We need a manual changeover switch for the panel builders who fit standby generators in farms, clinics and pump stations. It is a three-pole load break switch-disconnector with one handle: mains, off, standby. Today they pair up two separate switches, and people worry about connecting both supplies at once. That must be impossible, whatever the handle is doing. Plan for 20,000 a year.

The rating is 125 A at 400/690 V AC, 50 Hz, for mixed loads switched now and then (AC-22B), to IEC 60947-3, with 8 kV impulse. Fuses upstream clear the faults, but it has to survive a 12 kA prospective fault behind them. A slow or hesitant hand mustn't burn the contacts, and if a contact has welded the handle mustn't be able to show off. It should need no more than 100 N at the grip and last 8,000 operations. In the off position it must take a padlock with a 6 mm shackle, and the lock must hold against that same 100 N.

It sits in a dry, locked cabinet, so open terminals are fine. Cables are 50 mm² with M8 lugs. The mounting plates are already tapped M6 at 122 mm across by 95 mm up. With the handle at off, keep within 220 mm wide and 200 mm high; there is free space on the right for the handle to swing. Nothing may stand more than 260 mm off the mounting plate, set for locking or not, leaving out the padlock itself. Keep it under 3 kg, because one person holds it up while starting the screws.

---

**Where two switches can go**

I need two complete three-pole switches and one drive. A pole that carries a 20 mm terminal and leaves 16 mm of air to the next needs a 36 mm pitch, and with fixings at both ends a deck comes to 141 mm long. The drive beside it brings the width to 197 mm. A second deck alongside would make 338 mm, against 220 allowed. One above the other, at 135 mm over the terminals each, would be 270 mm, against 200. Depth is where the room is, so the decks stand one behind the other, 62 mm apart, on one square shaft at the right.

Two channel-shaped feet carry the stack, with open slots for the M6 screws at 122 by 95. A 200 x 135 x 3 mm steel base plate would weigh 0.64 kg, a fifth of the whole allowance, so I leave it out. Four M4 ties pass through both decks into tapped collars in the feet.

**Breaking 690 V without trusting the hand**

A single break would put the whole gap and the whole arc in one place. I break each pole twice, with 7 mm at each break, 14 mm in all. The fixed contacts are the inner ends of the terminals, 3.5 mm copper. Copper bridges slide on to them from the side, one on each face. One bridge alone would carry 125 A in 23 mm², or 5.4 A/mm². A pair halves that to 2.7, and their parallel currents pull them together on the terminals during a fault. The tightest section is the neck, 9 mm wide, where the terminal's tongue turns into its root: 125 A / 31.5 mm² = 4.0 A/mm², over a few millimetres only.

A stainless leaf behind each bridge presses it on. I estimate 42 N per bridge when closed. Bevels 2 mm long on bridge and tongue give a lead-in, and 3 mm of flat then lies on flat. Two zinc-plated steel plates at each break split the arc in three. Slots in the cover let the gas out backwards, into a separate room for each pole, away from the operator and from the live nuts of the next deck.

A crank straight on the slider would be simpler. But a hand that takes two seconds over the quarter turn would move 14 mm at 7 mm/s, only 0.07 mm in each 10 ms half cycle, and the arc would simply re-strike. So each deck gets a spring that passes over a dead centre. The crank pushes a link 20 mm, and the link swings a 14.1 mm lever against a spring of 2.2 mm wire. Its rate is 81,500 x 2.2⁴ / (8 x 9.2³ x 9.5) = 32 N/mm. That gives about 105 N open, 328 N at dead centre and 206 N closed. Dead centre comes at 11.85 mm of the link, leaving 8.15 mm to go. The link's window lets it run 11 mm ahead of the crank pin, so the spring finishes the throw even if the hand stops. On opening 11.85 mm remain, so there it pushes the crank along for the last 0.85 mm.

The lever's pin moves 20 mm and the slider 14. A V-shaped window in the slider's tail takes up the difference, which keeps the contacts apart until the spring is about to take over.

**One supply only, and no false off**

A separate interlock bar between the two links would work, but it is one more piece that can be left out. I put the interlock in the links. Turn one way, and one crank pin drives its link while the other runs idle along an arc in its own link and blocks it open. The two links have mirrored windows, and one crank design serves both. A crank set one flat off jams and closes nothing.

On opening, the same chain pulls the slider back positively. If a contact has welded, the pin comes up against the window's flank and the handle stops, by my estimate, about 30 degrees short of off.

A sprung roller holds the handle in its three positions. For the padlock, a plate pivots in the grip. A finger behind the grip swings it out 20 degrees, its nose drops into a slot in the dial and the steel bracket behind, and its shackle holes come clear. It can swing only at off. 100 N at the grip's end, 114 mm out, is 11.4 Nm, or about 540 N at the nose, 21 mm from the shaft. Some 80 mm² of it bears in the dial, under 10 MPa.

**Materials and how they are made**

Housing, cover, spacer and slider face arcs or clamp load. Glass-filled nylon would allow snap fits but softens in an arc, so these are BMC, compression moulded. That asks for draft (0.6 degrees), no undercuts, and nuts in place of moulded threads. The terminal nuts are live, so they sit 4 mm below the face.

At 20,000 a year the flat parts suit press tools. Terminals and bridges are blanked copper with ground bevels and silver plate. Frame plates, feet and bracket are zinc-plated steel. Links, cranks and levers are case hardened because pins or the square shaft bear on them. Pillars and rivets are cold headed. The shaft is sawn from 8 mm square bar. Sleeves and detent wheel are zinc die castings, with the square cored in. Handle and dial are injection moulded PA6-GF30, which insulates the hand. I buy the ordinary screws, nuts, studs, dowel pins, the roller and a 60 mm hexagon spacer that earths the rear frame to the front one. The 110 mm tie screws are longer than stock, so they are made.

**Putting it together**

Bridges and leaves go into the slider, the slider into the housing, then arc plates, terminals and cover. Each toggle spring is compressed in a jig and pinned, and each drive is riveted up as a unit. Then the stack is built from the back: rear deck, feet, tie studs, shaft with the rear drive, spacers, front deck, crank and drive, bracket, tie screws. Wheel, roller and spring go into the dial from behind and hold each other while it is screwed down. The handle goes on with one screw, and the labels come last.

**Check against the brief**

- Both supplies at once: met; the idle pin blocks the other link to within 0.3 mm, and its contacts stand 7 mm apart.
- Slow hand: to be tested. The spring finishes each throw, but the toggle can rest in a dead band of about 1.5 mm of link travel. I estimate the contacts are then at least 3 mm apart on closing, and fully home on opening.
- Welded contact: to be tested, including the strength of the slider's tail.
- 100 N at the grip: to be tested. I estimate 7.9 Nm at worst, opening the front deck, which is 87 N at the middle groove, 91 mm out.
- 8,000 operations: to be tested. The toggle spring sees about 1,000 MPa at dead centre. Its wire grade is still to be fixed, and its fatigue life worked out from that.
- Rating, 12 kA and 8 kV: to be tested. The third pole is 9 mm from the closed link, with a barrier between. The left tie studs pass under 6 mm from a terminal in a straight line, but inside a moulded column and behind a barrier.
- M8 lugs: met, 9 mm holes. M6 mounting at 122 by 95: met, 7 mm slots.
- Padlock: met for fit, with 6.4 mm holes; holding against 100 N is to be tested.
- Width: met, 197 mm of 220. Height: met, 179 mm of 200 with the handle hanging.
- Depth: met, 216 mm, or 231 mm with the lock out, of 260.
- Mass: estimated at 2.6 kg against 3, to be weighed.
- 20,000 a year: not shown yet. Press tools and moulds suit it, but it takes 40,000 each of housings, covers, spacers and sliders, so cavities and cycle times have to be worked out.

The thinnest margin is closing on the flats. Six bridges at 42 N with friction of 0.24 drag 60 N, and I estimate the spring has 82 N there. At a friction of 0.33 that margin is gone, so the contact grease matters. Friction must be measured on worn contacts before release; if it comes near 0.33, the toggle spring or the leaves must change. The upper right tie screw is reached only with handle and dial off, and a worn switch is replaced whole.

design.py (build123d, millimetres) builds the pieces and their assembly, and ends with product, the parts list, where each made piece names the folder of its shop programs. Its other words: bodies: what moves as one, the first standing still; joins: how the copies of a body hold; joints: a tree, each at 0 in the pose drawn; holds_by: the pair that keeps a setting, or hand, or load; stops: copies that meet at the end of a range; followers: pushed along until they touch; springs: their two ends; order: each copy with the way it comes from, and how far; show: about six seconds of the product at work; stands: false if it is held, hung or bolted down; mounted: what a wall, door or bench holds; pushed: stays until it is moved on; yearly: how many are made in a year; spec: the ratings, loads, sizes and flows of such a product; turn: leaves its place by turning. Part 1 of 2:

FILE: design.py
"""Three-pole 125 A changeover switch-disconnector, I - 0 - II: two decks, two toggle drives, one handle."""
from math import cos, dist, radians, sin, sqrt, tan

from build123d import *


# Pieces are drawn as the operator sees them: x right of the middle pole, y up, z out of the front terminals' face.
DRAFT = 0.6  # on the mouldings' deep walls
SLOPE = tan(radians(DRAFT))
PLAY = 0.3
M4_CLEAR = 4.5

# Decks
DECK_LENGTH, DECK_HEIGHT, DECK_PITCH, DECK_MID = 141, 86, 62, 4.5
DECK_LEFT, DECK_RIGHT = DECK_MID - DECK_LENGTH / 2, DECK_MID + DECK_LENGTH / 2
DECKS = {"I": 0, "II": -DECK_PITCH}
RIM, EAR_FLOOR, FACE, SEAM, BACK = 24.5, 16, 12, -3.5, -22
FACE_LENGTH, EAR_WALL, WALL, END_WALL = 106, 2.5, 3, 2
FLOOR, LID = 9.3, BACK + WALL  # inner faces of housing and cover
COVER_RIM = SEAM - 0.2  # the screws clamp the cover on the columns; its rim stays clear
ROOM = 39.3  # half the height inside the housing
POLE_PITCH = 36
POLES = (-POLE_PITCH, 0, POLE_PITCH)
BARRIER, BARRIER_AT = 2.8, 17.8  # ribs to the right of each pole
BARRIERS = [c + BARRIER_AT for c in (-2 * POLE_PITCH, *POLES)]
BAY = BARRIERS[-1] + BARRIER / 2  # the drive's bay begins here
TIE_X, TIE_Y, COLUMN = 61, 32.5, 9
TIE_LENGTH, TIE_THREAD, TIE_SHANK, TIE_HEAD, TIE_HEAD_H, TIE_RECESS = 110, 14, 3.55, 6.8, 2.6, 1.6
LEFT_TIES = [(DECK_MID - TIE_X, s * TIE_Y) for s in (1, -1)]
RIGHT_TIES = [(DECK_MID + TIE_X, s * TIE_Y) for s in (1, -1)]
SPARE_HOLE = (-61.5, 0)
SHIELD_SLOT, SHIELD_LENGTH, SHIELD_Y = 1.5, 13, 34
COVER_SCREWS = [(-16.5, 34), (-16.5, -34)]
NUT_POCKET, NUT_SEAT = 7.25, 4.8
SPACER_LENGTH = (DECK_LENGTH - FACE_LENGTH) / 2

# Terminals: holes for M8 cable lugs
TERMINAL_W, TERMINAL_T, TERMINAL_END, LUG_Y, LUG_HOLE = 20, 3.5, 67.5, 57.5, 9
SCREW_Y, SCREW_X = 35.5, (-3.5, 6.5)
TERMINAL_SCREWS = [(c + x, s * SCREW_Y) for c in POLES for s in (1, -1) for x in SCREW_X]
ROOT_HALF, ROOT_Y, ROOT_R = 12, 28, 4
TONGUE_LEFT, TONGUE_RIGHT, TONGUE_TIP = -16, -5, 10  # the fixed contact
BEVEL_W, BEVEL_DEPTH, BEVEL_END = 2, 0.7, 20  # on tongues and bridges
CONTACT_Z = -TERMINAL_T / 2

# Slider and moving contacts, which run in contact grease
STROKE, GAP, FLOAT, OVERRUN = 14, 7, 0.15, 0.9
BRIDGE_W, BRIDGE_WAIST, BRIDGE_LENGTH, BRIDGE_T = 10, 8, 33, 3
BRIDGE_X = TONGUE_RIGHT + GAP  # its leading edge
SLIDER_HALF, WEB, CAGE_W, SPINE_FRONT, SPINE_BACK = 8, 2.5, 17, -9.8, -17.8
CAGES = [c + BRIDGE_X + BRIDGE_W / 2 for c in POLES]
CLOSING_FLANK, OPENING_FLANK, TAIL_END, TAIL_LOW = 35, 45, 104, -27.6
SPINE_END, TAIL_HIGH, TAIL_R, WINDOW_TOP, WINDOW_R = 81.5, -4.5, 7, 4.7, 3.5
STOP_PAD, STOP_FRONT, CAGE_RELIEF = 0.15, -6, 0.4
LEAF_W, LEAF_T, LEAF_R, LEAF_X, LEAF_FREE, RIDGE = 6, 0.5, 2, 3.75, 4.5, 0.5
LEAF_DIP, LEAF_FALL, LEAF_RISE, LEAF_LEG, LEAF_TIP = 15, 24, 2, 9, 0.8
LEAF_PATH = [(LEAF_DIP, LEAF_RISE), (-LEAF_DIP - LEAF_FALL, LEAF_LEG), (LEAF_FALL + LEAF_DIP, LEAF_TIP)]  # from the middle: a bend, then a straight
LEAF_MID = LEAF_R + LEAF_T / 2
LEAF_ROOM = LEAF_T + 2 * LEAF_MID * (1 - cos(radians(LEAF_FALL))) + LEAF_LEG * sin(radians(LEAF_FALL))
LEAF_CREST = 2 * LEAF_MID * sin(radians(LEAF_DIP)) + LEAF_RISE * cos(radians(LEAF_DIP))
LEAF_FOOT = LEAF_CREST + 2 * LEAF_MID * sin(radians(LEAF_FALL)) + LEAF_LEG * cos(radians(LEAF_FALL))

# Arc chutes: two plates at each break split the arc in three
ARC_T, ARC_PITCH, ARC_HALF, ARC_LOW, ARC_HIGH, ARC_GROOVE = 1, 3, 11, 14.5, 25, 1.5
CHUTE_X, CHUTE_W, CHUTE_BACK, VENT_Y = TONGUE_RIGHT + 1.5 * ARC_PITCH, 8.4, CONTACT_Z - ARC_HALF, 21.5
CHUTES = [(c + CHUTE_X, s) for c in POLES for s in (1, -1)]
ARC_PLATES = [(x + k * ARC_PITCH / 2, s) for x, s in CHUTES for k in (-1, 1)]
SKIRT_LEFT, SKIRT_RIGHT, SKIRT_HALF, SKIRT_WALL, SKIRT_DEPTH = -45, 54.5, 26.5, 2.4, 27

# Feet: open slots for M6 screws, 122 by 95; these earth the feet, and the tie screws lead on to the frame
STOUT, BEND_R = 2.5, 1.5  # the sheet of feet and dial bracket
FOOT_WEB, FOOT_DEPTH, FOOT_HEIGHT, FOOT_NECK, FOOT_TAPER = 53.5, 32, 114, 82, 8
SLOT_W, SLOT_Y, COLLAR = 7, 47.5, 1.5
FOOT_FLANGE = DECK_LENGTH / 2 - FOOT_WEB

# Frame
SHAFT_X, SHAFT_Y = SHAFT = (90, 3.5)
PLATE_LEFT, PLATE_RIGHT, PLATE_HALF = 60.1, 117, 38.5  # the left edge butts on the ear's wall, which places the drive
SHEET = 2
PLATE_FRONT = EAR_FLOOR + SHEET
BRACKET_WEB, BRACKET_HALF, BRACKET_COLLAR = 76.5, 31.7, 1
EARTH, EARTH_LENGTH, EARTH_THREAD = (111, -32.5), DECK_PITCH - SHEET, 10  # a steel spacer bonds the rear frame to the front one

# Drive: every pin, slot, cam and bearing is greased on assembly
SQUARE, SQUARE_R, JOURNAL, FLANGE = 8, 1, 13, 16
PIN, TENON, TENON_HEAD, THICK = 6, 4, 5.8, 3
CRANK_R, CRANK_PIN, CRANK_REST, CRANK_FRONT = 22, 5, 45, -5.5
LINK_TRAVEL, LINK_RUN, LINK_FRONT = 20, 11, -2.2  # it runs so far ahead of the crank pin that the spring ends each throw without the hand
PIVOT, ANCHOR = (76, -31), (69, 22)  # at dead centre the contacts are still apart on closing, and still fully home on opening
PILLARS = [PIVOT, ANCHOR, (110, -22), (110, 12)]
LEVER_ARM, LEVER_REST = LINK_TRAVEL / sqrt(2), 45
TOGGLE = (PIVOT[0] + LEVER_ARM * cos(radians(LEVER_REST)), PIVOT[1] + LEVER_ARM * sin(radians(LEVER_REST)))
LEVER_W, LEVER_BOSS, LEVER_BACK, LEVER_BRIDGE, LEVER_R, PIVOT_HOLE = 15.6, 5.5, 10.5, 8, 3, 6.2
GUIDES, GUIDE_W, GUIDE_R, GUIDE_HEAD, GUIDE_HEAD_H, GUIDE_END = [(85.5, 14.5), (125.5, -10)], 5, 0.5, 8, 1.3, 131
TOGGLE_PIN, TOGGLE_PIN_LENGTH, PIN_SEAT = 4, 32, 3.97
ROD_D, ROD_HEAD, ROD_EYE, ROD_HEEL, ROD_SHOULDER, ROD_LENGTH, SLIT, SLIT_FROM = 6.8, 12, 6.2, 5, 4, 48.8, 4.35, 36.8
SEAT_D, SEAT_BORE, SEAT_EYE, SEAT_HEEL, SEAT_SHOULDER = 11, 7, 4.4, 4.5, 5.5
STRUT, STRUT_Z = dist(TOGGLE, ANCHOR), EAR_FLOOR / 2
SLEEVE_LENGTH, SLEEVE_FLANGE = (DECK_PITCH - THICK) / 2, 5.5
SLEEVE_FRONT = CRANK_FRONT + SLEEVE_LENGTH
SHAFT_FRONT, SHAFT_BACK = 78, CRANK_FRONT - THICK - DECK_PITCH - 0.1
SHAFT_ENDS, SHAFT_THREAD, SHAFT_HOLE = [(SHAFT_FRONT, -1, 4, 3.3), (SHAFT_BACK, 1, 5, 4.2)], 14, 17  # z, way in, thread, tap drill

# Dial
DIAL, DIAL_BACK, DIAL_FRONT, DIAL_INSIDE, DIAL_WALL = 64, 40, 52, 48.4, 2.4
DIAL_FACE_HALF, DIAL_FACE_LOW, DIAL_FACE_Z, DIAL_FACE_T = 30, -3.5, 50.4, 1.2
TICKS = [(-21.5, 8.5), (0, 25), (20.3, 8.5), (22.7, 8.5)]
DIAL_SCREWS, DIAL_SCREW_SEAT, DIAL_FACE_HOLE = [(0, 14.5), (13, -22)], 48.5, 35.6  # reached with the handle off
ROLLER, ROLLER_AT, WHEEL_R, DETENT_WAY, DETENT_END = 8, 11.5, 10.3, 45, 33
WHEEL_BACK, DETENT_START = DIAL_BACK + 0.2, ROLLER_AT + ROLLER / 2

# Handle
HUB, HUB_BACK, HANDLE_FRONT, SCALLOP, ARM_BACK = 37, 53, 100, 85.5, 78
ARM_W, ARM_LENGTH, BLOCK, HANDLE_WALL = 17.8, 114.5, 31.4, 2.8
GROOVES, LOCK_SLOT, LOCK_SLOT_TOP, LOCK_SLOT_END = (-80, -91, -102), 4.8, -14, -78
LOCK_Y, LOCK_Z, LOCK_PIN, LOCK_SWING = -24.3, 74, 3, 20
TANG_Y, TANG_Z, CHEEK_Y, CHEEK_T, PUSH_TAB = -16, 60, -13.3, 2.5, 61
NOSE_IN, NOSE_OUT, NOSE_Z, NOSE_SLOT, NOSE_SLOT_W = 8.6, 15, 40.6, 26.75, 4
SHACKLES, BOSS, HANDLE_SCREW_SEAT = [(92.5, -59), (88.7, -70)], 14, 82
POINTER_W, POINTER_T, POINTER_TIP, POINTER_NOTCH = 8, 2, 22.8, 8.3

# Labels, left blank, and the grey film on top of each right ear
FILM, RATING_AT, DATE_AT, SEAL_AHEAD = 0.25, (31, -0.5), (19.5, -27), 15

# Coil springs: wire, outside, active coils, free length, fitted length
TOGGLE_SPRING = (2.2, 11.4, 9.5, 40, STRUT - ROD_SHOULDER - SEAT_SHOULDER)
DETENT_SPRING = (1.2, 8, 7, 23.5, DETENT_END - DETENT_START)
LOCK_SPRING = (0.6, 6, 6, 16, BLOCK - HANDLE_WALL + TANG_Y)


def outline(*corners, mode=Mode.ADD):
    """A polygon in the open sketch; a corner (x, y, r) is rounded."""
    clockwise = sum(a[0] * b[1] - a[1] * b[0] for a, b in zip(corners, corners[1:] + corners[:1])) < 0
    with BuildSketch() as shape:
        Polygon(*[c[:2] for c in (reversed(corners) if clockwise else corners)], align=None)
        for x, y, r in (c for c in corners if len(c) == 3):
            fillet(shape.vertices().sort_by_distance((x, y, 0))[0], r)
    add(shape.sketch, mode=mode)


def span(x0, x1, y0, y1, r=0, mode=Mode.ADD):
    """A rectangle between two corners."""
    outline(*[(x, y, r) if r else (x, y) for x, y in ((x0, y0), (x1, y0), (x1, y1), (x0, y1))], mode=mode)


def drafted(z0, z1, mode=Mode.ADD):
    """Extrudes the last sketch from z0 to z1; it narrows by the mould's draft on the way."""
    solid = extrude(amount=abs(z1 - z0), taper=DRAFT, mode=Mode.PRIVATE)
    add((solid if z1 > z0 else solid.mirror(Plane.XY)).moved(Pos(0, 0, z0)), mode=mode)


def both(points):
    """A half outline and its mirror image below the x axis."""
    return [*points, *[(x, -y, *r) for x, y, *r in reversed(points)]]


def square_hole(play, mode=Mode.SUBTRACT):
    RectangleRounded(SQUARE + play, SQUARE + play, SQUARE_R, mode=mode)


def square_core(mouth, parting):
    """The shaft's bore in a moulding: it fits at the parting, and widens to its mouth."""
    with BuildPart() as core:
        with BuildSketch():
            square_hole(0.1 + 2 * SLOPE * abs(mouth - parting), Mode.ADD)
        drafted(mouth, parting)
    add(core.part, mode=Mode.SUBTRACT)


def turned(*profile):
    """A round piece about z, from its (r, z) profile."""
    with BuildPart() as piece:
        with BuildSketch(Plane.XZ):
            outline((0, profile[0][1]), *profile, (0, profile[-1][1]))
        revolve(axis=Axis.Z)
    return piece.part


def deck_block(start, end):
    """The outside of housing or cover, from their seam."""
    with BuildPart() as block:
        with BuildSketch():
            span(DECK_LEFT, DECK_RIGHT, -DECK_HEIGHT / 2, DECK_HEIGHT / 2, 1.2)
        drafted(start, end)
    return block.part


def make_housing():
    half, ear = DECK_HEIGHT / 2, FACE_LENGTH / 2 + EAR_WALL
    with BuildPart() as housing:
        add(deck_block(SEAM, RIM))
        with BuildSketch():  # the face lies sunk between two ears, which are open at the ends
            span(DECK_MID - FACE_LENGTH / 2, DECK_MID + FACE_LENGTH / 2, -DECK_HEIGHT, DECK_HEIGHT)
        drafted(RIM, FACE, Mode.SUBTRACT)
        with BuildSketch():  # slots at the ears' feet take clip-on terminal shields
            with Locations((DECK_MID, 0)):
                with GridLocations(FACE_LENGTH - SHIELD_SLOT, 2 * SHIELD_Y, 2, 2):
                    Rectangle(SHIELD_SLOT, SHIELD_LENGTH)
        drafted(RIM, FACE - 1, Mode.SUBTRACT)
        with BuildSketch():
            span(DECK_LEFT - 5, DECK_MID - ear, WALL - half, half - WALL, 0.6)
            span(DECK_MID + ear, DECK_RIGHT + 5, WALL - half, half - WALL, 0.6)
        drafted(RIM, EAR_FLOOR, Mode.SUBTRACT)
        with BuildSketch(Plane.XY.offset(RIM)):  # the right ear is lower, so a spacer clamps the frame plate first
            span(DECK_MID, DECK_RIGHT, -half, half)
        extrude(amount=-PLAY, mode=Mode.SUBTRACT)
        with BuildSketch():  # contact room
            span(DECK_LEFT + END_WALL, DECK_RIGHT + 5, -ROOM, ROOM, 1)
        drafted(SEAM, FLOOR, Mode.SUBTRACT)
        with BuildSketch():  # terminal seats
            for s in (1, -1):
                span(BARRIERS[0], BARRIERS[-1], s * (ROOT_Y - 0.5), s * (ROOM + 1))
        drafted(FLOOR, 0)
        with BuildSketch():  # barriers and screw columns reach the cover's floor
            with Locations(*[(x, 0) for x in BARRIERS]):
                Rectangle(BARRIER, 2 * ROOM + 1.2)
            with Locations(*LEFT_TIES, *COVER_SCREWS):
                Circle(COLUMN / 2 - 0.1)
            for x, y in RIGHT_TIES:
                s = y / TIE_Y
                outline((BARRIERS[-1], y - s * COLUMN / 2), (x + COLUMN / 2, y - s * COLUMN / 2, COLUMN / 2),
                        (x + COLUMN / 2, s * (ROOM + 0.6)), (BARRIERS[-1], s * (ROOM + 0.6)))
        drafted(FLOOR, LID)
        with BuildSketch():  # the drive goes in through the right ear's floor
            x, y = RIGHT_TIES[0]
            outline(*both([(DECK_MID + ear + 0.1, y - COLUMN / 2), (x + COLUMN / 2, y - COLUMN / 2, COLUMN / 2),
                           (x + COLUMN / 2, ROOM - 0.5), (DECK_RIGHT + 5, ROOM - 0.5)]))
        drafted(FLOOR, EAR_FLOOR, Mode.SUBTRACT)
        with BuildSketch():  # the slider's way
            span(POLES[0], BAY + 1, -SLIDER_HALF - PLAY, SLIDER_HALF + PLAY)
        drafted(LID, SPINE_FRONT + 0.2, Mode.SUBTRACT)
        with BuildSketch():  # a wall shields each terminal's root from the arc
            for x, s in CHUTES:
                left, right, barrier = x - CHUTE_W / 2, x + CHUTE_W / 2, x - CHUTE_X + BARRIER_AT
                low, bed, high = s * (ARC_HIGH - ARC_GROOVE), s * (ARC_HIGH + 0.1), s * (ROOT_Y - PLAY)
                outline((left, low), (left, high, ROOT_R - PLAY), (barrier, high), (barrier, bed), (right, bed), (right, low))
        drafted(FLOOR, CHUTE_BACK)
        with BuildSketch(Plane.XY.offset(FLOOR)):  # two ribs keep the slider from rolling; pads for the arc plates
            for s in (1, -1):
                span(BARRIERS[0], BARRIERS[-1], s * (SLIDER_HALF + FLOAT), s * (SLIDER_HALF + 2.5))
            for x, s in CHUTES:
                span(x - CHUTE_W / 2, x + CHUTE_W / 2, s * (SLIDER_HALF + 1), s * (ARC_HIGH - ARC_GROOVE + 0.2))
        extrude(amount=-2.5)
        with BuildSketch():  # the arc plates slide down grooves of the wall into slots of the pads
            play = 0.2 + 2 * SLOPE * (FLOOR - CHUTE_BACK)
            with Locations(*[(x, s * (ARC_LOW + ARC_HIGH) / 2) for x, s in ARC_PLATES]):
                Rectangle(ARC_T + play, ARC_HIGH - ARC_LOW + play)
        drafted(CHUTE_BACK, FLOOR, Mode.SUBTRACT)
        with BuildSketch():  # terminal slots
            with Locations(*[(c, s * half) for c in POLES for s in (1, -1)]):
                Rectangle(TERMINAL_W + 0.4, 10)
        drafted(SEAM, 0, Mode.SUBTRACT)
        with BuildSketch():  # nut pockets
            with Locations(*TERMINAL_SCREWS, *COVER_SCREWS):
                RegularPolygon(NUT_POCKET / 2, 6, major_radius=False, rotation=30)
        drafted(FACE, NUT_SEAT, Mode.SUBTRACT)
        with BuildSketch():
            with Locations(*TERMINAL_SCREWS):
                Circle(M4_CLEAR / 2)
        drafted(0, NUT_SEAT, Mode.SUBTRACT)
        with BuildSketch():
            with Locations(*LEFT_TIES, *RIGHT_TIES, *COVER_SCREWS):
                Circle(M4_CLEAR / 2 + 0.3)
        drafted(LID, EAR_FLOOR, Mode.SUBTRACT)
        with BuildSketch():
            with Locations(SPARE_HOLE):
                Circle(M4_CLEAR / 2)
        drafted(FLOOR, EAR_FLOOR, Mode.SUBTRACT)
    return housing.part


def make_cover():
    half = DECK_HEIGHT / 2
    with BuildPart() as cover:
        add(deck_block(COVER_RIM, BACK))
        with BuildSketch():
            span(DECK_LEFT + END_WALL, DECK_RIGHT + 5, WALL - half, half - WALL, 1)
        drafted(COVER_RIM, LID, Mode.SUBTRACT)
        with BuildSketch():  # the slider runs on this rail
            span(BARRIERS[0] + BARRIER, BAY, -SLIDER_HALF, SLIDER_HALF)
        drafted(LID, SPINE_BACK - FLOAT)
        with BuildSketch():  # flat pads shut the arc plates in
            for x, s in CHUTES:
                span(x - CHUTE_W / 2, x + CHUTE_W / 2, s * (ARC_LOW - 3.8), s * (ARC_LOW + 3.5))
        drafted(LID, CHUTE_BACK - 0.2)
        with BuildSketch(*[Plane.YZ.offset(c + CHUTE_X) for c in POLES]):  # their ramps push a leaning plate home
            for s in (1, -1):
                outline(*[(s * (ARC_LOW - y), CHUTE_BACK + z) for y, z in ((3.6, -0.2), (0.2, -0.2), (0.2, 0.6), (2.2, 2.7), (3.6, 2.7))])
        extrude(amount=CHUTE_W / 2 - 0.2, both=True)
        with BuildSketch():  # each pole vents into a room of its own, which keeps its gas from the other poles and the next deck's nuts
            span(SKIRT_LEFT, SKIRT_RIGHT, -SKIRT_HALF, SKIRT_HALF, 3)
            offset(amount=-SKIRT_WALL, mode=Mode.SUBTRACT)
            with Locations(*[(x, 0) for x in BARRIERS[1:-1]]):
                Rectangle(SKIRT_WALL, 2 * SKIRT_HALF - SKIRT_WALL)
        drafted(BACK, BACK - SKIRT_DEPTH)
        with BuildSketch(Plane.XY.offset(BACK)):  # screw holes; arc vents
            with Locations(*LEFT_TIES, *RIGHT_TIES, *COVER_SCREWS):
                Circle(M4_CLEAR / 2)
            with Locations(*[(x, s * VENT_Y) for x, s in CHUTES]):
                SlotOverall(10, 2)
        extrude(amount=WALL, mode=Mode.SUBTRACT)
    return cover.part


def make_spacer():
    front, back, half = BACK, RIM - DECK_PITCH, DECK_HEIGHT / 2 - 0.2
    with BuildPart() as spacer:
        with BuildSketch():
            span(DECK_RIGHT - SPACER_LENGTH, DECK_RIGHT - 0.2, -half, half, 1.2)
        drafted(front, back)
        with BuildSketch():  # two pegs enter the next deck's ear, and clamp the frame plate there
            with Locations(*RIGHT_TIES):
                Circle(COLUMN / 2 + 0.3)
        drafted(back, PLATE_FRONT - DECK_PITCH)
        with BuildSketch():  # cored out
            with Locations((DECK_RIGHT - SPACER_LENGTH / 2 - 0.1, 0)):
                with GridLocations(0, 19, 1, 3):
                    RectangleRounded(SPACER_LENGTH - 2 * WALL, 19 - WALL, 1.5)
        drafted(front, back + WALL, Mode.SUBTRACT)
        with BuildSketch():
            with Locations(*RIGHT_TIES):
                Circle(M4_CLEAR / 2 + 0.25)
        drafted(front, PLATE_FRONT - DECK_PITCH, Mode.SUBTRACT)
    return spacer.part


def make_terminal():
    half, shoulder = TERMINAL_W / 2, ROOM - 0.15
    with BuildPart() as terminal:
        with BuildSketch():
            outline((TONGUE_LEFT, TONGUE_TIP, 1.8), (TONGUE_RIGHT, TONGUE_TIP, 1.8), (TONGUE_RIGHT, ROOT_Y, ROOT_R),
                    (ROOT_HALF, ROOT_Y, 1.8), (ROOT_HALF, shoulder, 1), (half, shoulder, 0.5), (half, TERMINAL_END, 1.2),
                    (-half, TERMINAL_END, 1.2), (-half, shoulder, 0.5), (-ROOT_HALF + 0.2, shoulder, 1),
                    (-ROOT_HALF + 0.2, ROOT_Y + 3, 3), (TONGUE_LEFT, ROOT_Y - 2, 3))
            with Locations((0, LUG_Y)):
                Circle(LUG_HOLE / 2, mode=Mode.SUBTRACT)
            with Locations(*[(x, SCREW_Y) for x in SCREW_X]):
                Circle(4.3 / 2, mode=Mode.SUBTRACT)
        extrude(amount=TERMINAL_T)
        with BuildSketch(Plane.XZ):  # lead-in for the bridges
            for z, way in ((0, 1), (TERMINAL_T, -1)):
                outline((TONGUE_RIGHT - BEVEL_W, z), (TONGUE_RIGHT, z), (TONGUE_RIGHT, z + way * BEVEL_DEPTH))
        extrude(amount=-BEVEL_END, mode=Mode.SUBTRACT)
    return terminal.part


def slider_window():
    """The toggle pin has lost motion in this V. It meets a flank near dead centre, and drives the slider on as it swings down that flank."""
    room, rise = TOGGLE_PIN / 2 + 0.8, PIVOT[1] + LEVER_ARM - TOGGLE[1]

    def flank(x, way, lean):
        return [(x + way * (TOGGLE_PIN / 2 / cos(radians(lean)) + h * tan(radians(lean))), -TOGGLE[1] - h, r)
                for h, r in ((-room, 2.4), (rise + WINDOW_TOP, WINDOW_R))]

    with BuildPart() as window:
        with BuildSketch(Plane.XZ):
            outline(*flank(TOGGLE[0], 1, OPENING_FLANK), *reversed(flank(TOGGLE[0] - LINK_TRAVEL + STROKE, -1, CLOSING_FLANK)))
        extrude(amount=DECK_PITCH)
    return window.part


def make_slider():
    """Drawn open, and lying as it is moulded: its z is the deck's -y, its y the deck's z."""
    with BuildPart() as slider:
        with BuildSketch():  # spine, with a cage for each pole
            span(CAGES[0] - CAGE_W / 2, TAIL_END, SPINE_BACK, SPINE_FRONT)
            for x in CAGES:  # on opening, only a pad at its root meets the barrier, in line with the slider's mass
                span(x - CAGE_W / 2, x + CAGE_W / 2 - CAGE_RELIEF, SPINE_BACK, FLOOR - FLOAT)
                span(x, x + CAGE_W / 2 + STOP_PAD, SPINE_BACK, STOP_FRONT)
        drafted(SLIDER_HALF, -SLIDER_HALF)
        with BuildSketch():  # tail
            span(BAY + STROKE + OVERRUN, TAIL_END, SPINE_BACK, SPINE_FRONT)
        drafted(SLIDER_HALF, -TAIL_LOW)
        add(slider_window(), mode=Mode.SUBTRACT)
        with BuildSketch(Plane.XZ):  # the spine sweeps round the shaft into the tail, which holds the handle back if a contact has welded
            lean = SLOPE * (SLIDER_HALF - TAIL_HIGH)
            outline((SPINE_END - lean, -SLIDER_HALF), (SPINE_END, -TAIL_HIGH, TAIL_R), (TAIL_END, -TAIL_HIGH), (TAIL_END, -SLIDER_HALF))
        extrude(amount=-SPINE_BACK, mode=Mode.SUBTRACT)
        for mouth in (SLIDER_HALF, -SLIDER_HALF):
            with BuildSketch():  # each bridge goes in by the wide part of its pocket and drops on to the web; the roof has a groove for the spring
                for c in POLES:
                    for s in (1, -1):
                        x, web, back = c + BRIDGE_X, CONTACT_Z + s * WEB / 2, CONTACT_Z + s * (WEB / 2 + BRIDGE_T)
                        span(x - 0.2, x + BRIDGE_WAIST + 0.2, web, back + s)
                        span(x - 0.2, x + BRIDGE_W + PLAY, back + s * PLAY, back + s * (BRIDGE_T + 2 * PLAY))
                        span(x + LEAF_X - LEAF_W / 2 - 0.2, x + LEAF_X + LEAF_W / 2 + 0.2, back, back + s * LEAF_ROOM)
                offset(amount=SLOPE * SLIDER_HALF, kind=Kind.INTERSECTION)
            drafted(mouth, 0, Mode.SUBTRACT)
        with BuildSketch(*[Plane.YZ.offset(c + BRIDGE_X + LEAF_X) for c in POLES]):  # a ridge across each groove keeps the spring in
            for s in (1, -1):
                roof = CONTACT_Z + s * (WEB / 2 + BRIDGE_T + LEAF_ROOM)
                outline((roof + s * 0.1, -2.2), (roof - s * RIDGE, 0), (roof + s * 0.1, 2.2))
        extrude(amount=LEAF_W / 2 + 0.5, both=True)
    return slider.part


def make_bridge():
    """x = 0 is its leading edge, which takes the arc; the notch behind holds it in the slider."""
    end, neck = BRIDGE_LENGTH / 2, SLIDER_HALF + 0.2
    with BuildPart() as bridge:
        with BuildSketch():
            outline(*both([(BRIDGE_WAIST, neck), (BRIDGE_W, neck + 0.4), (BRIDGE_W, end, 1.5), (0, end, 1.5)]))
        extrude(amount=BRIDGE_T)
        with BuildSketch(Plane.XZ):  # lead-in
            outline((0, 0), (BEVEL_W, 0), (0, BEVEL_DEPTH))
        extrude(amount=end, both=True, mode=Mode.SUBTRACT)
    return bridge.part


def make_contact_spring():
    """A leaf like an M: its crests bear on the slider, and its feet on the bridge's back, over the contacts and out of the arc's way."""
    dip = 2 * LEAF_MID * (1 - cos(radians(LEAF_DIP))) + LEAF_RISE * sin(radians(LEAF_DIP))
    with BuildPart() as leaf:
        with BuildSketch(Plane.YZ):
            with BuildLine():
                at, way = (0, LEAF_ROOM - LEAF_T / 2 - dip), (1, 0)
                for angle, straight in LEAF_PATH:
                    arc = JernArc(at, way, LEAF_MID, angle)
                    at, way = PolarLine(arc @ 1, straight, direction=arc % 1) @ 1, arc % 1
            trace(line_width=LEAF_T)
            mirror(about=Plane.YZ)
        extrude(amount=LEAF_W / 2, both=True)
    return leaf.part


def make_arc_plate():
    half = [(6, 18.6, 2), (8.5, ARC_LOW, 0.6), (ARC_HALF, ARC_LOW, 0.6), (ARC_HALF, ARC_HIGH, 0.6)]
    with BuildPart() as plate:
        with BuildSketch():
            outline((0, 21, 3), *half, *[(-x, y, r) for x, y, r in reversed(half)])
        extrude(amount=ARC_T)
    return plate.part


def make_foot():
    """A channel, drawn lying on its web: x along the foot, y from the deck to the mounting plate."""
    outer, base = BEND_R + STOUT, FOOT_DEPTH - STOUT - BEND_R
    with BuildPart() as foot:
        with BuildSketch(Plane.YZ):
            outline((0, FOOT_FLANGE), (0, -STOUT, outer), (FOOT_DEPTH, -STOUT, outer), (FOOT_DEPTH, FOOT_FLANGE), (FOOT_DEPTH - STOUT, FOOT_FLANGE),
                    (FOOT_DEPTH - STOUT, 0, BEND_R), (STOUT, 0, BEND_R), (STOUT, FOOT_FLANGE))
        extrude(amount=FOOT_HEIGHT / 2, both=True)
        fillet(foot.edges().filter_by(Axis.Y).group_by(Axis.Z)[-1], 1.5)
        with BuildSketch():  # only the base flange has the full length
            for s in (1, -1):
                outline((s * FOOT_NECK / 2, 0), (s * FOOT_NECK / 2, base - FOOT_TAPER, 3), (s * FOOT_HEIGHT / 2, base), (s * FOOT_HEIGHT / 2, 0))
        extrude(amount=FOOT_FLANGE, both=True, mode=Mode.SUBTRACT)
        with BuildSketch(Plane.XZ.offset(-FOOT_DEPTH)):
            for s in (1, -1):
                with Locations((s * SLOT_Y, TIE_X - FOOT_WEB + FOOT_FLANGE / 2)):
                    SlotCenterToCenter(FOOT_FLANGE, SLOT_W, rotation=90)
        extrude(amount=STOUT, mode=Mode.SUBTRACT)
        with Locations(Plane.XZ):  # tapped collars for the tie screws
            with Locations(*[(s * TIE_Y, TIE_X - FOOT_WEB) for s in (1, -1)]):
                Cylinder((4 + STOUT) / 2, STOUT + COLLAR, align=(Align.CENTER, Align.CENTER, Align.MAX))
                Hole(2, STOUT + COLLAR)
    return foot.part


def make_frame_plate():
    with BuildPart() as plate:
        with BuildSketch():
            span(PLATE_LEFT, PLATE_RIGHT, -PLATE_HALF, PLATE_HALF, 3)
        extrude(amount=SHEET)
        for d, places in ((M4_CLEAR, [*RIGHT_TIES, EARTH]), (JOURNAL + 0.5, [SHAFT])):
            with Locations(*places):
                Hole(d / 2)
        with Locations(*[(*p, SHEET) for p in PILLARS]):
            CounterSinkHole(TENON / 2 + 0.05, TENON_HEAD / 2, counter_sink_angle=90)
    return plate.part


def make_back_plate():
    """Drawn with its countersunk rear face at z = 0."""
    left, column = PLATE_LEFT + 0.5, TIE_Y - COLUMN / 2 - 0.5
    with BuildPart() as plate:
        with BuildSketch():
            outline((left, -column, 2), (70.5, -column, 4.5), (70.5, -36.5, 3), (EARTH[0] - 6, -36.5, 3), (EARTH[0] - 6, -column, 3),
                    (PLATE_RIGHT, -column, 3), (GUIDE_END, -16, 3), (GUIDE_END, -4, 3), (PLATE_RIGHT, 10, 3),
                    (PLATE_RIGHT, 34, 3), (70.5, 34, 1.5), (70.5, column, 4.5), (left, column, 2))
            with Locations(SHAFT):
                Circle(JOURNAL / 2 + 0.1, mode=Mode.SUBTRACT)
            with Locations(*[(x - LINK_TRAVEL / 2, y) for x, y in GUIDES]):  # the slots' ends stop the link
                RectangleRounded(LINK_TRAVEL + GUIDE_W, GUIDE_W + 0.2, GUIDE_R, mode=Mode.SUBTRACT)
            with BuildLine(mode=Mode.PRIVATE) as swing:
                CenterArc(PIVOT, LEVER_ARM, LEVER_REST, 180 - 2 * LEVER_REST)
            SlotArc(swing.edge(), TOGGLE_PIN + 1, mode=Mode.SUBTRACT)
        extrude(amount=SHEET)
        with Locations(*[Pos(*p) * Rot(180, 0, 0) for p in PILLARS]):
            CounterSinkHole(TENON / 2 + 0.05, TENON_HEAD / 2, counter_sink_angle=90)
    return plate.part


def nose_slot(mode=Mode.ADD):
    """The padlock plate's nose swings through the dial into this slot of the steel bracket"""
    span(-NOSE_SLOT_W / 2, NOSE_SLOT_W / 2, -NOSE_SLOT - 0.7, -NOSE_IN - 0.8, 0.5, mode)


def make_dial_bracket():
    low, high, outer = SHAFT_Y - BRACKET_HALF, SHAFT_Y + BRACKET_HALF, BEND_R + STOUT
    with BuildPart() as bracket:
        with BuildSketch(Plane.XZ):
            outline((PLATE_LEFT, PLATE_FRONT), (BRACKET_WEB + STOUT, PLATE_FRONT, outer), (BRACKET_WEB + STOUT, DIAL_BACK - STOUT, BEND_R),
                    (PLATE_RIGHT, DIAL_BACK - STOUT), (PLATE_RIGHT, DIAL_BACK), (BRACKET_WEB, DIAL_BACK, outer),
                    (BRACKET_WEB, PLATE_FRONT + STOUT, BEND_R), (PLATE_LEFT, PLATE_FRONT + STOUT))
        extrude(amount=PLATE_HALF, both=True)
        with BuildSketch(Plane.YZ):  # the web narrows to the dial
            outline((-PLATE_HALF, PLATE_FRONT), (PLATE_HALF, PLATE_FRONT), (PLATE_HALF, PLATE_FRONT + outer), (high, DIAL_BACK - outer),
                    (high, DIAL_BACK), (low, DIAL_BACK), (low, DIAL_BACK - outer), (-PLATE_HALF, PLATE_FRONT + outer))
        extrude(amount=PLATE_RIGHT, mode=Mode.INTERSECT)
        ends = bracket.edges().filter_by(Axis.Z).group_by(Axis.X)
        fillet(ends[0] + ends[-1], 3)
        with Locations(*[(SHAFT_X + x, SHAFT_Y + y, DIAL_BACK) for x, y in DIAL_SCREWS]):  # tapped collars
            Cylinder((3 + STOUT) / 2, STOUT + BRACKET_COLLAR, align=(Align.CENTER, Align.CENTER, Align.MAX))
            Hole(3 / 2)
        for d, places in ((M4_CLEAR, RIGHT_TIES), (JOURNAL + 0.5, [SHAFT])):
            with Locations(*places):
                Hole(d / 2)
        with BuildSketch(Plane.XY.offset(DIAL_BACK)):
            with Locations(SHAFT):
                nose_slot()
        extrude(amount=-STOUT, mode=Mode.SUBTRACT)
    return bracket.part


def make_earth_spacer():
    with BuildPart() as spacer:
        with BuildSketch():
            RegularPolygon(3.5, 6, major_radius=False)
        extrude(amount=EARTH_LENGTH)
        with Locations(Pos(0, 0, EARTH_LENGTH), Rot(180, 0, 0)):
            Hole(2, EARTH_THREAD)
    return spacer.part


def make_link(hand=1):
    """Drawn open, about the shaft. The crank pin works in a window above the shaft, or below it in the rear link. Turned the other way,
    the pin runs idle along the arc and keeps the link from closing. The arc ends there, so a crank that is set wrongly jams and closes nothing."""
    sweep, reach = CRANK_R + CRANK_PIN / 2 + 0.2, CRANK_R * cos(radians(CRANK_REST))
    push = LINK_TRAVEL - reach - CRANK_PIN / 2 - 0.05
    pull, top, idle = push + CRANK_PIN + LINK_RUN, hand * (sweep + 0.15), -hand * (reach + CRANK_PIN / 2 + 0.8)
    half, end = 28.5, GUIDE_END - SHAFT_X
    with BuildPart() as link:
        with BuildSketch():
            outline((-13, -half, 2), (21, -half, 4), (end, -19, 4), (end, -7, 4), (22, half, 4), (2, half, 5), (-13, 13, 4))
            outline((push, idle, 2), (push, top, 2), (pull, top, 2), (pull, 0), (push + 2 * CRANK_PIN, idle), mode=Mode.SUBTRACT)
            with BuildSketch(mode=Mode.SUBTRACT):
                Circle(sweep)
                span(push + CRANK_PIN, sweep, idle, hand * sweep, mode=Mode.INTERSECT)
            with Locations((LINK_TRAVEL / 2, 0)):  # room for the sleeve
                SlotCenterToCenter(LINK_TRAVEL, JOURNAL + 0.5, mode=Mode.SUBTRACT)
            with Locations((TOGGLE[0] - SHAFT_X, PIVOT[1] + LEVER_ARM - SHAFT_Y - 10)):  # fork for the toggle pin
                SlotCenterToCenter(21, TOGGLE_PIN + 0.3, rotation=90, mode=Mode.SUBTRACT)
        extrude(amount=THICK)
        with Locations(*[Pos(x - SHAFT_X, y - SHAFT_Y) * Rot(180, 0, 0) for x, y in GUIDES]):
            CounterSinkHole(TENON / 2 + 0.05, TENON_HEAD / 2, counter_sink_angle=90)
    return link.part


def make_rear_link():
    return make_link(hand=-1)


def make_crank():
    """The arm points over a corner of the square, so one crank serves both decks."""
    hub, nose = 10, 5.2
    with BuildPart() as crank:
        with BuildSketch():
            lean = (hub - nose) / CRANK_R
            Circle(hub)
            with Locations((CRANK_R, 0)):
                Circle(nose)
            outline(*both([(hub * lean, hub * sqrt(1 - lean**2)), (CRANK_R + nose * lean, nose * sqrt(1 - lean**2))]))
            with Locations(Rot(0, 0, CRANK_REST)):
                square_hole(0.1)
        extrude(amount=THICK)
        with Locations(Pos(CRANK_R, 0) * Rot(180, 0, 0)):
            CounterSinkHole(TENON / 2 + 0.05, TENON_HEAD / 2, counter_sink_angle=90)
    return crank.part


def make_crank_pin():
    sink, length = (TENON_HEAD - TENON) / 2, LINK_FRONT - CRANK_FRONT - 0.2
    return turned((TENON_HEAD / 2, -THICK), (TENON / 2, sink - THICK), (TENON / 2, 0), (CRANK_PIN / 2, 0), (CRANK_PIN / 2, length, 0.3))


def make_guide_rivet():
    """Its square neck slides on flats, and meets the slot's ends squarely."""
    sink, neck = (TENON_HEAD - TENON) / 2, 0.2 - LINK_FRONT
    with BuildPart() as rivet:
        with BuildSketch():
            RectangleRounded(GUIDE_W, GUIDE_W, GUIDE_R)
        extrude(amount=neck)
        add(turned((TENON_HEAD / 2, -THICK), (TENON / 2, sink - THICK), (TENON / 2, 0)))
        add(turned((GUIDE_HEAD / 2, neck), (GUIDE_HEAD / 2, neck + GUIDE_HEAD_H, 0.5)))
    return rivet.part


def make_pillar():
    sink = (TENON_HEAD - TENON) / 2
    end = [(TENON_HEAD / 2, -SHEET), (TENON / 2, sink - SHEET), (TENON / 2, 0), (PIN / 2, 0)]
    return turned(*end, *[(r, EAR_FLOOR - z) for r, z in reversed(end)])


def make_toggle_lever():
    """A stirrup about its pivot; the arm points along x."""
    half, outer = LEVER_W / 2, LEVER_R + SHEET
    with BuildPart() as lever:
        with BuildSketch(Plane.YZ.offset(-LEVER_BOSS)):
            outline(*both([(LEVER_BOSS, half - SHEET), (SHEET - LEVER_BACK, half - SHEET, LEVER_R)]),
                    *reversed(both([(LEVER_BOSS, half), (-LEVER_BACK, half, outer)])))
        extrude(amount=LEVER_ARM + 2 * LEVER_BOSS)
        with BuildSketch():
            with Locations((LEVER_ARM / 2, 0)):
                SlotCenterToCenter(LEVER_ARM, 2 * LEVER_BOSS)
            span(0, LEVER_BRIDGE, -LEVER_BACK, 0)
            with Locations((6.4, 8.5)):  # it clears the tie screw's column
                Circle(5, mode=Mode.SUBTRACT)
            outline((0, LEVER_BOSS), (5, 4), (5, LEVER_BOSS), mode=Mode.SUBTRACT)  # and so does the notch's corner, as it swings past
        extrude(amount=half, both=True, mode=Mode.INTERSECT)
        Hole(PIVOT_HOLE / 2)
        with Locations((LEVER_ARM, 0)):
            Hole(PIN_SEAT / 2)
    return lever.part


def spring_guide_blank():
    half = ROD_HEAD / 2
    return turned((half - 1.5, -ROD_HEEL), (half, 1.5 - ROD_HEEL), (half, ROD_SHOULDER), (ROD_D / 2, ROD_SHOULDER), (ROD_D / 2, ROD_LENGTH, 0.3))


def make_spring_guide():
    with BuildPart() as guide:
        add(spring_guide_blank())
        with Locations(Plane.YZ):
            Hole(ROD_EYE / 2)
        with BuildSketch(Plane.XY.offset(SLIT_FROM)):  # the tail straddles the toggle pin
            Rectangle(ROD_D, SLIT)
        extrude(amount=ROD_LENGTH, mode=Mode.SUBTRACT)
    return guide.part


def make_spring_seat():
    """A bush on the guide, with a saddle for the toggle pin; it keeps the guide's tail on the pin."""
    with BuildPart() as seat:
        add(turned((SEAT_D / 2, -SEAT_SHOULDER), (SEAT_D / 2, SEAT_HEEL, 1)))
        Hole(SEAT_BORE / 2)
        with BuildSketch(Plane.YZ):
            with Locations((0, SEAT_HEEL)):
                SlotCenterToCenter(2 * SEAT_HEEL, SEAT_EYE, rotation=90)
        extrude(amount=SEAT_D, both=True, mode=Mode.SUBTRACT)
    return seat.part


def make_spring(wire, outer, coils, free, fitted):
    with BuildPart() as spring:
        with BuildSketch():
            Circle(outer / 2)
            Circle(outer / 2 - wire, mode=Mode.SUBTRACT)
        extrude(amount=fitted)
    return spring.part


def make_toggle_spring():
    return make_spring(*TOGGLE_SPRING)


def make_detent_spring():
    return make_spring(*DETENT_SPRING)


def make_lock_spring():
    return make_spring(*LOCK_SPRING)


def make_shaft():
    with BuildPart() as shaft:
        with BuildSketch(Plane.XY.offset(SHAFT_BACK)):
            RectangleRounded(SQUARE, SQUARE, SQUARE_R)
        extrude(amount=SHAFT_FRONT - SHAFT_BACK)
        for z, way, thread, core in SHAFT_ENDS:
            with Locations(Plane((0, 0, z), z_dir=(0, 0, -way))):
                Hole(thread / 2, SHAFT_THREAD)
                Hole(core / 2, SHAFT_HOLE)
    return shaft.part


def make_sleeve():
    """Bearing and spacer on the square shaft, which it bonds to the frame; z = 0 is the flange's inner face."""
    tip = SLEEVE_FLANGE - SLEEVE_LENGTH
    with BuildPart() as sleeve:
        with BuildSketch():
            Circle(FLANGE / 2)
        drafted(0, SLEEVE_FLANGE)
        with BuildSketch():
            Circle(JOURNAL / 2 + 0.15)
        drafted(0, tip)
        square_core(SLEEVE_FLANGE, tip / 2)
        square_core(tip, tip / 2)
    return sleeve.part


def make_detent_wheel():
    parting, top = WHEEL_BACK, DIAL_INSIDE - 0.2
    with BuildPart() as wheel:
        with BuildSketch(Plane.XY.offset(parting)) as rim:
            Circle(WHEEL_R)
            with PolarLocations(ROLLER_AT, 3, DETENT_WAY - 90, 180, endpoint=True):  # the roller's seats at I, 0 and II
                Circle(ROLLER / 2, mode=Mode.SUBTRACT)
            fillet(rim.vertices(), 2)
            span(-NOSE_SLOT_W / 2, NOSE_SLOT_W / 2, -2 * WHEEL_R, 0.5 - NOSE_IN, mode=Mode.SUBTRACT)  # the lock's nose lies here, so the handle fits one way only
        extrude(amount=top - parting)
        draft(wheel.faces().filter_by(Axis.Z, reverse=True), Plane.XY.offset(parting), DRAFT)
        for start, end in ((parting, SLEEVE_FRONT + 0.1), (top, HUB_BACK - 0.1)):
            with BuildSketch():
                Circle(JOURNAL / 2)
            drafted(start, end)
            square_core(end, parting)
        fillet([e for e in wheel.edges().filter_by(GeomType.CIRCLE) if abs(e.radius - JOURNAL / 2) < 0.01], 0.3)
    return wheel.part


def make_dial():
    orbit, orbit_end = NOSE_OUT + 0.7, THICK / 2 + 0.8
    with BuildPart() as dial:
        with BuildSketch():
            RectangleRounded(DIAL, DIAL, 2.5)
        drafted(DIAL_BACK, DIAL_FRONT)
        fillet(dial.edges().group_by(Axis.Z)[-1], 0.8)
        with BuildSketch():  # hollow behind
            RectangleRounded(DIAL - 2 * DIAL_WALL, DIAL - 2 * DIAL_WALL, 1)
        drafted(DIAL_BACK, DIAL_INSIDE, Mode.SUBTRACT)
        with BuildSketch():  # below the face, the front is cored to the wall's thickness
            for s in (1, -1):
                span(s * 5, s * (DIAL / 2 - DIAL_WALL - 0.3), DIAL_WALL + 0.3 - DIAL / 2, -8, 1)
        drafted(DIAL_INSIDE, DIAL_FRONT - DIAL_WALL, Mode.SUBTRACT)
        with BuildSketch():  # a wall round the way of the lock's nose, the flanks of its slot, the detent's barrel, screw bosses
            Circle(orbit + DIAL_WALL)
            span(-DIAL, DIAL, orbit_end + DIAL_WALL, DIAL, mode=Mode.SUBTRACT)
            span(-4.8, 4.8, 1 - DIAL / 2, 0)
            with Locations(Rot(0, 0, DETENT_WAY)):
                span(0, DETENT_END + 4, -ROLLER / 2 - DIAL_WALL, ROLLER / 2 + DIAL_WALL)
                span(6, 14.5, 0, 10)
            with Locations(*DIAL_SCREWS):
                Circle(4.4)
        drafted(DIAL_FRONT - DIAL_WALL, DIAL_BACK)
        with BuildSketch(Plane.XY.offset(DIAL_FRONT)):  # recess for the face
            span(-DIAL_FACE_HALF - 0.2, DIAL_FACE_HALF + 0.2, DIAL_FACE_LOW - 0.2, DIAL_FACE_HALF + 0.2, 1)
        extrude(amount=DIAL_FACE_Z - DIAL_FRONT, mode=Mode.SUBTRACT)
        for mouth in (DIAL_FRONT, DIAL_BACK):
            with BuildSketch():  # the nose turns with the handle in a half ring, and can swing outward at 0 only
                Circle(orbit)
                span(-DIAL, DIAL, orbit_end, DIAL, mode=Mode.SUBTRACT)
                span(-NOSE_SLOT_W / 2, NOSE_SLOT_W / 2, -NOSE_SLOT, 0)
                if mouth == DIAL_FRONT:  # a ring holds the wheel's hub
                    Circle(NOSE_IN - 0.4, mode=Mode.SUBTRACT)
                    Circle(JOURNAL / 2 + 0.2)
                else:  # room for wheel, roller and spring
                    Circle(WHEEL_R + 0.4)
                    with Locations(Rot(0, 0, DETENT_WAY)):
                        span(0, DETENT_END + 0.04, -ROLLER / 2 - 0.2, ROLLER / 2 + 0.2)
            drafted(mouth, DIAL_INSIDE, Mode.SUBTRACT)
        for radius, mouth in ((1.8, DIAL_BACK), (3, DIAL_FRONT)):
            with BuildSketch():
                with Locations(*DIAL_SCREWS):
                    Circle(radius)
            drafted(mouth, DIAL_SCREW_SEAT, Mode.SUBTRACT)
    return dial.part


def make_dial_face():
    with BuildPart() as face:
        with BuildSketch():
            span(-DIAL_FACE_HALF, DIAL_FACE_HALF, DIAL_FACE_LOW, DIAL_FACE_HALF, 1)
            Circle(DIAL_FACE_HOLE / 2, mode=Mode.SUBTRACT)
        extrude(amount=DIAL_FACE_T)
        with BuildSketch(Plane.XY.offset(DIAL_FACE_T)):  # ticks of the three positions
            with Locations(*TICKS):
                Rectangle(0.8, 6.5)
        extrude(amount=-0.3, mode=Mode.SUBTRACT)
    return face.part


def make_pointer():
    """Its ring is loose round the shaft; the hub's notch turns it."""
    half = POINTER_W / 2
    with BuildPart() as pointer:
        with BuildSketch():
            Circle(BOSS / 2)
            outline((-half, 0), (half, 0), (half, HUB / 2), (0, POINTER_TIP, 0.4), (-half, HUB / 2))
            Circle(5.4, mode=Mode.SUBTRACT)
        extrude(amount=POINTER_T - 0.05)
    return pointer.part


def lock_slot():
    with BuildPart() as slot:
        with BuildSketch():
            span(-LOCK_SLOT / 2, LOCK_SLOT / 2, LOCK_SLOT_END, LOCK_SLOT_TOP)
        drafted(HANDLE_FRONT, ARM_BACK)
    return slot.part


def make_handle(drilled=True):
    half, inner = ARM_W / 2, ARM_W / 2 - HANDLE_WALL
    narrow, ceiling = half - SLOPE * (HANDLE_FRONT - HUB_BACK), HANDLE_FRONT - HANDLE_WALL
    with BuildPart() as handle:
        with BuildSketch():
            Circle(HUB / 2)
            span(-half, half, -ARM_LENGTH, 0, 1.5)
        drafted(HUB_BACK, HANDLE_FRONT)
        with BuildSketch():  # scallops beside the arm
            for s in (1, -1):
                outline((s * narrow, 4.8, 4), (s * 22, 16), (s * 22, -25), (s * narrow, -25))
        drafted(HANDLE_FRONT, SCALLOP, Mode.SUBTRACT)
        fillet(handle.edges().group_by(Axis.Z)[-1], 0.8)
        with BuildSketch():  # the grip stands off the panel
            span(-ARM_W, ARM_W, -ARM_LENGTH - 5, -BLOCK)
        drafted(HUB_BACK, ARM_BACK, Mode.SUBTRACT)
        with BuildSketch():  # three grooves round the grip
            for y in GROOVES:
                for s in (1, -1):
                    span(s * (narrow - 0.8), s * ARM_W, y - 0.8, y + 0.8)
        drafted(HANDLE_FRONT, ARM_BACK, Mode.SUBTRACT)
        with BuildSketch(Plane.XY.offset(HANDLE_FRONT)):
            with Locations(*[(0, y) for y in GROOVES]):
                Rectangle(ARM_W, 1.6)
        extrude(amount=-0.8, mode=Mode.SUBTRACT)
        with BuildSketch(Plane.XY.offset(HANDLE_FRONT)):  # arrow round the screw hole
            Circle(4.6)
            outline((-2.2, 3.5), (2.2, 3.5), (0, 17, 0.1))
        extrude(amount=-0.4, mode=Mode.SUBTRACT)
        with BuildSketch():  # cored out from behind
            Circle(HUB / 2 - HANDLE_WALL)
            span(-HUB, HUB, -HUB, CHEEK_Y, mode=Mode.SUBTRACT)
        drafted(HUB_BACK, SCALLOP - HANDLE_WALL, Mode.SUBTRACT)
        with BuildSketch():
            span(-inner, inner, HANDLE_WALL - BLOCK - 0.07, -4.5)
            outline((4.5, 5), (11, 10.3), (7, 13.6), (0, 15.2), (-7, 13.6), (-11, 10.3), (-4.5, 5))
            for s in (1, -1):  # two cheeks hold the padlock plate sideways, just above its nose
                span(s * (THICK / 2 + 0.45), s * ARM_W, CHEEK_Y - CHEEK_T, CHEEK_Y, mode=Mode.SUBTRACT)
        drafted(HUB_BACK, ceiling, Mode.SUBTRACT)
        with BuildSketch():
            for top, end in ((-BLOCK - 0.3, LOCK_SLOT_END), (LOCK_SLOT_END - HANDLE_WALL, HANDLE_WALL - ARM_LENGTH)):
                span(0.25 - inner, inner - 0.25, end, top)
        drafted(ARM_BACK, ceiling, Mode.SUBTRACT)
        with BuildSketch():  # boss and ribs for the shaft
            Circle(BOSS / 2 + SLOPE * (ceiling - HUB_BACK - POINTER_T))
        drafted(ceiling, HUB_BACK + POINTER_T)
        with BuildSketch():
            Rectangle(HUB - HANDLE_WALL, 2.4)
        drafted(SCALLOP - HANDLE_WALL, HUB_BACK + 4)
        square_core(HUB_BACK + POINTER_T, SHAFT_FRONT)
        with BuildSketch():
            Circle(4)
        drafted(HANDLE_FRONT, HANDLE_SCREW_SEAT, Mode.SUBTRACT)
        Hole(M4_CLEAR / 2)
        add(lock_slot(), mode=Mode.SUBTRACT)
        with BuildSketch(Plane.XY.offset(HUB_BACK)):  # the pointer looks out of this notch
            span(-POINTER_NOTCH / 2, POINTER_NOTCH / 2, BOSS / 2, HUB)
        extrude(amount=POINTER_T, mode=Mode.SUBTRACT)
        if drilled:
            with Locations(Pos(0, LOCK_Y, LOCK_Z) * Rot(0, 90, 0)):
                Hole(LOCK_PIN / 2)
    return handle.part

def make_padlock_plate():
    """Drawn flat: x is the height above the panel, y as on the handle. It rests on the handle's boss; a finger pushes the tab behind the grip."""
    front, rear, end, rest = HANDLE_FRONT - 1, 86, LOCK_SLOT_END + 1.5, -BOSS / 2 - 0.1
    with BuildPart() as plate:
        with BuildSketch():
            outline((front, end, 1.5), (front, -22, 12), (82, -22, 3), (63, rest, 3), (HUB_BACK + 2, rest, 1), (HUB_BACK - 0.5, -NOSE_IN, 1),
                    (NOSE_Z, -NOSE_IN, 1), (NOSE_Z, -NOSE_OUT, 1), (HUB_BACK, -NOSE_OUT, 1), (TANG_Z - 4, TANG_Y, 0.5),
                    (TANG_Z - 1.7, TANG_Y), (TANG_Z - 1.7, TANG_Y - 3, 1), (TANG_Z + 1.7, TANG_Y - 3, 1), (TANG_Z + 1.7, TANG_Y), (TANG_Z + 4, TANG_Y, 0.5),
                    (LOCK_Z - 2.5, LOCK_Y - 3.9, 4), (LOCK_Z + 5, LOCK_Y - 3.9, 3), (rear, -36, 3), (rear, -60, 3), (ARM_BACK, -65, 3),
                    (PUSH_TAB, -65, 3), (PUSH_TAB, end, 3))
            with Locations((LOCK_Z, LOCK_Y)):
                Circle(LOCK_PIN / 2 + 0.2, mode=Mode.SUBTRACT)
            with Locations(*SHACKLES):  # for padlock shackles to 6 mm; both come clear at the end of the swing
                Circle(3.2, mode=Mode.SUBTRACT)
        extrude(amount=THICK)
    return plate.part


def make_film(width, height):
    with BuildPart() as film:
        with BuildSketch():
            RectangleRounded(width, height, 0.6)
        extrude(amount=FILM)
    return film.part


def make_seal_film():
    return make_film(16, 17.5)


def make_rating_label():
    return make_film(49.5, 23.5)


def make_date_label():
    return make_film(19, 9.5)


def cross(long=1.9, wide=0.45):
    """The corners of a cross recess; its flanks are straight"""
    return both([(long, wide), (wide, wide), (wide, long), (-wide, long), (-wide, wide), (-long, wide)])


def make_tie_screw():
    """M4, longer than stock screws; the plain shank keeps the wire's size."""
    with BuildPart() as screw:
        add(turned((1.5, -TIE_LENGTH), (2, 0.5 - TIE_LENGTH), (2, TIE_THREAD - TIE_LENGTH), (TIE_SHANK / 2, TIE_THREAD - TIE_LENGTH),
                   (TIE_SHANK / 2, 0, 0.2), (TIE_HEAD / 2, 0), (TIE_HEAD / 2, TIE_HEAD_H, 1.4)))
        with BuildSketch(Plane.XY.offset(TIE_HEAD_H)):
            outline(*cross())
        extrude(amount=-TIE_RECESS, mode=Mode.SUBTRACT)
    return screw.part


def make_screw(d, length, head, height, socket=0):
    """A pan head screw with a cross recess, or a cap screw with a hexagon socket."""
    with BuildPart() as screw:
        add(turned((0.38 * d, -length), (d / 2, 0.12 * d - length), (d / 2, 0), (head / 2, 0), (head / 2, height, 0.4 if socket else height / 2)))
        with BuildSketch(Plane.XY.offset(height)):
            if socket:
                RegularPolygon(socket / 2, 6, major_radius=False)
            else:
                Rectangle(0.55 * head, 0.22 * d)
                Rectangle(0.22 * d, 0.55 * head)
        extrude(amount=-0.55 * height, mode=Mode.SUBTRACT)
    return screw.part


def make_nut(domed=False):
    """M4."""
    with BuildPart() as nut:
        with BuildSketch():
            RegularPolygon(3.5, 6, major_radius=False, rotation=30)
        extrude(amount=3.2)
        add(turned((3.5, 0), (4.1, 0.4), (4.1, 2.8), (3.5, 3.2)), mode=Mode.INTERSECT)
        if domed:
            add(turned((3.3, 3.2), (3.3, 8, 3.2)))
        Hole(2, 4.8)
    return nut.part


def make_washer(bore, outside, thickness):
    with BuildPart() as washer:
        Cylinder(outside / 2, thickness, align=(Align.CENTER, Align.CENTER, Align.MIN))
        Hole(bore / 2)
    return washer.part


def make_pin(d, length, start=0):
    return turned((0.4 * d, start), (d / 2, start + 0.1 * d), (d / 2, start + length - 0.1 * d), (0.4 * d, start + length))


PANEL = Pos(0, 0, ARM_LENGTH - SHAFT_Y) * Rot(90, 0, 0)
OVER = Rot(180, 0, 0)


def on(x, y, z):
    return PANEL * Pos(x, y, z)


def on_shaft(z, x=0, y=0):
    return on(SHAFT_X + x, SHAFT_Y + y, z)


def on_strut(deck, along):
    """A place on the line from the spring's anchor to the toggle pin: z along the line, x toward the operator."""
    way = (Vector(TOGGLE) - Vector(ANCHOR)).normalized()
    return PANEL * Plane(Vector(*ANCHOR, deck + STRUT_Z) + way * along, x_dir=(0, 0, 1), z_dir=way).location


def on_detent(along):
    """A place on the axis of the detent's barrel, with z along it."""
    return on_shaft(WHEEL_BACK + ROLLER / 2) * Rot(0, 0, DETENT_WAY) * Rot(0, 90, 0) * Pos(0, 0, along)


def on_bridge(deck, pole, side, lift=0):
    return on(pole + BRIDGE_X, 0, deck + CONTACT_Z) * (Pos() if side > 0 else OVER) * Pos(0, 0, WEB / 2 + lift)


BRIDGES = [(z, c, s) for z in DECKS.values() for c in POLES for s in (1, -1)]

if __name__ == "__main__":
    decks = DECKS.values()
    housing, cover, spacer, terminal, slider = make_housing(), make_cover(), make_spacer(), make_terminal(), make_slider()
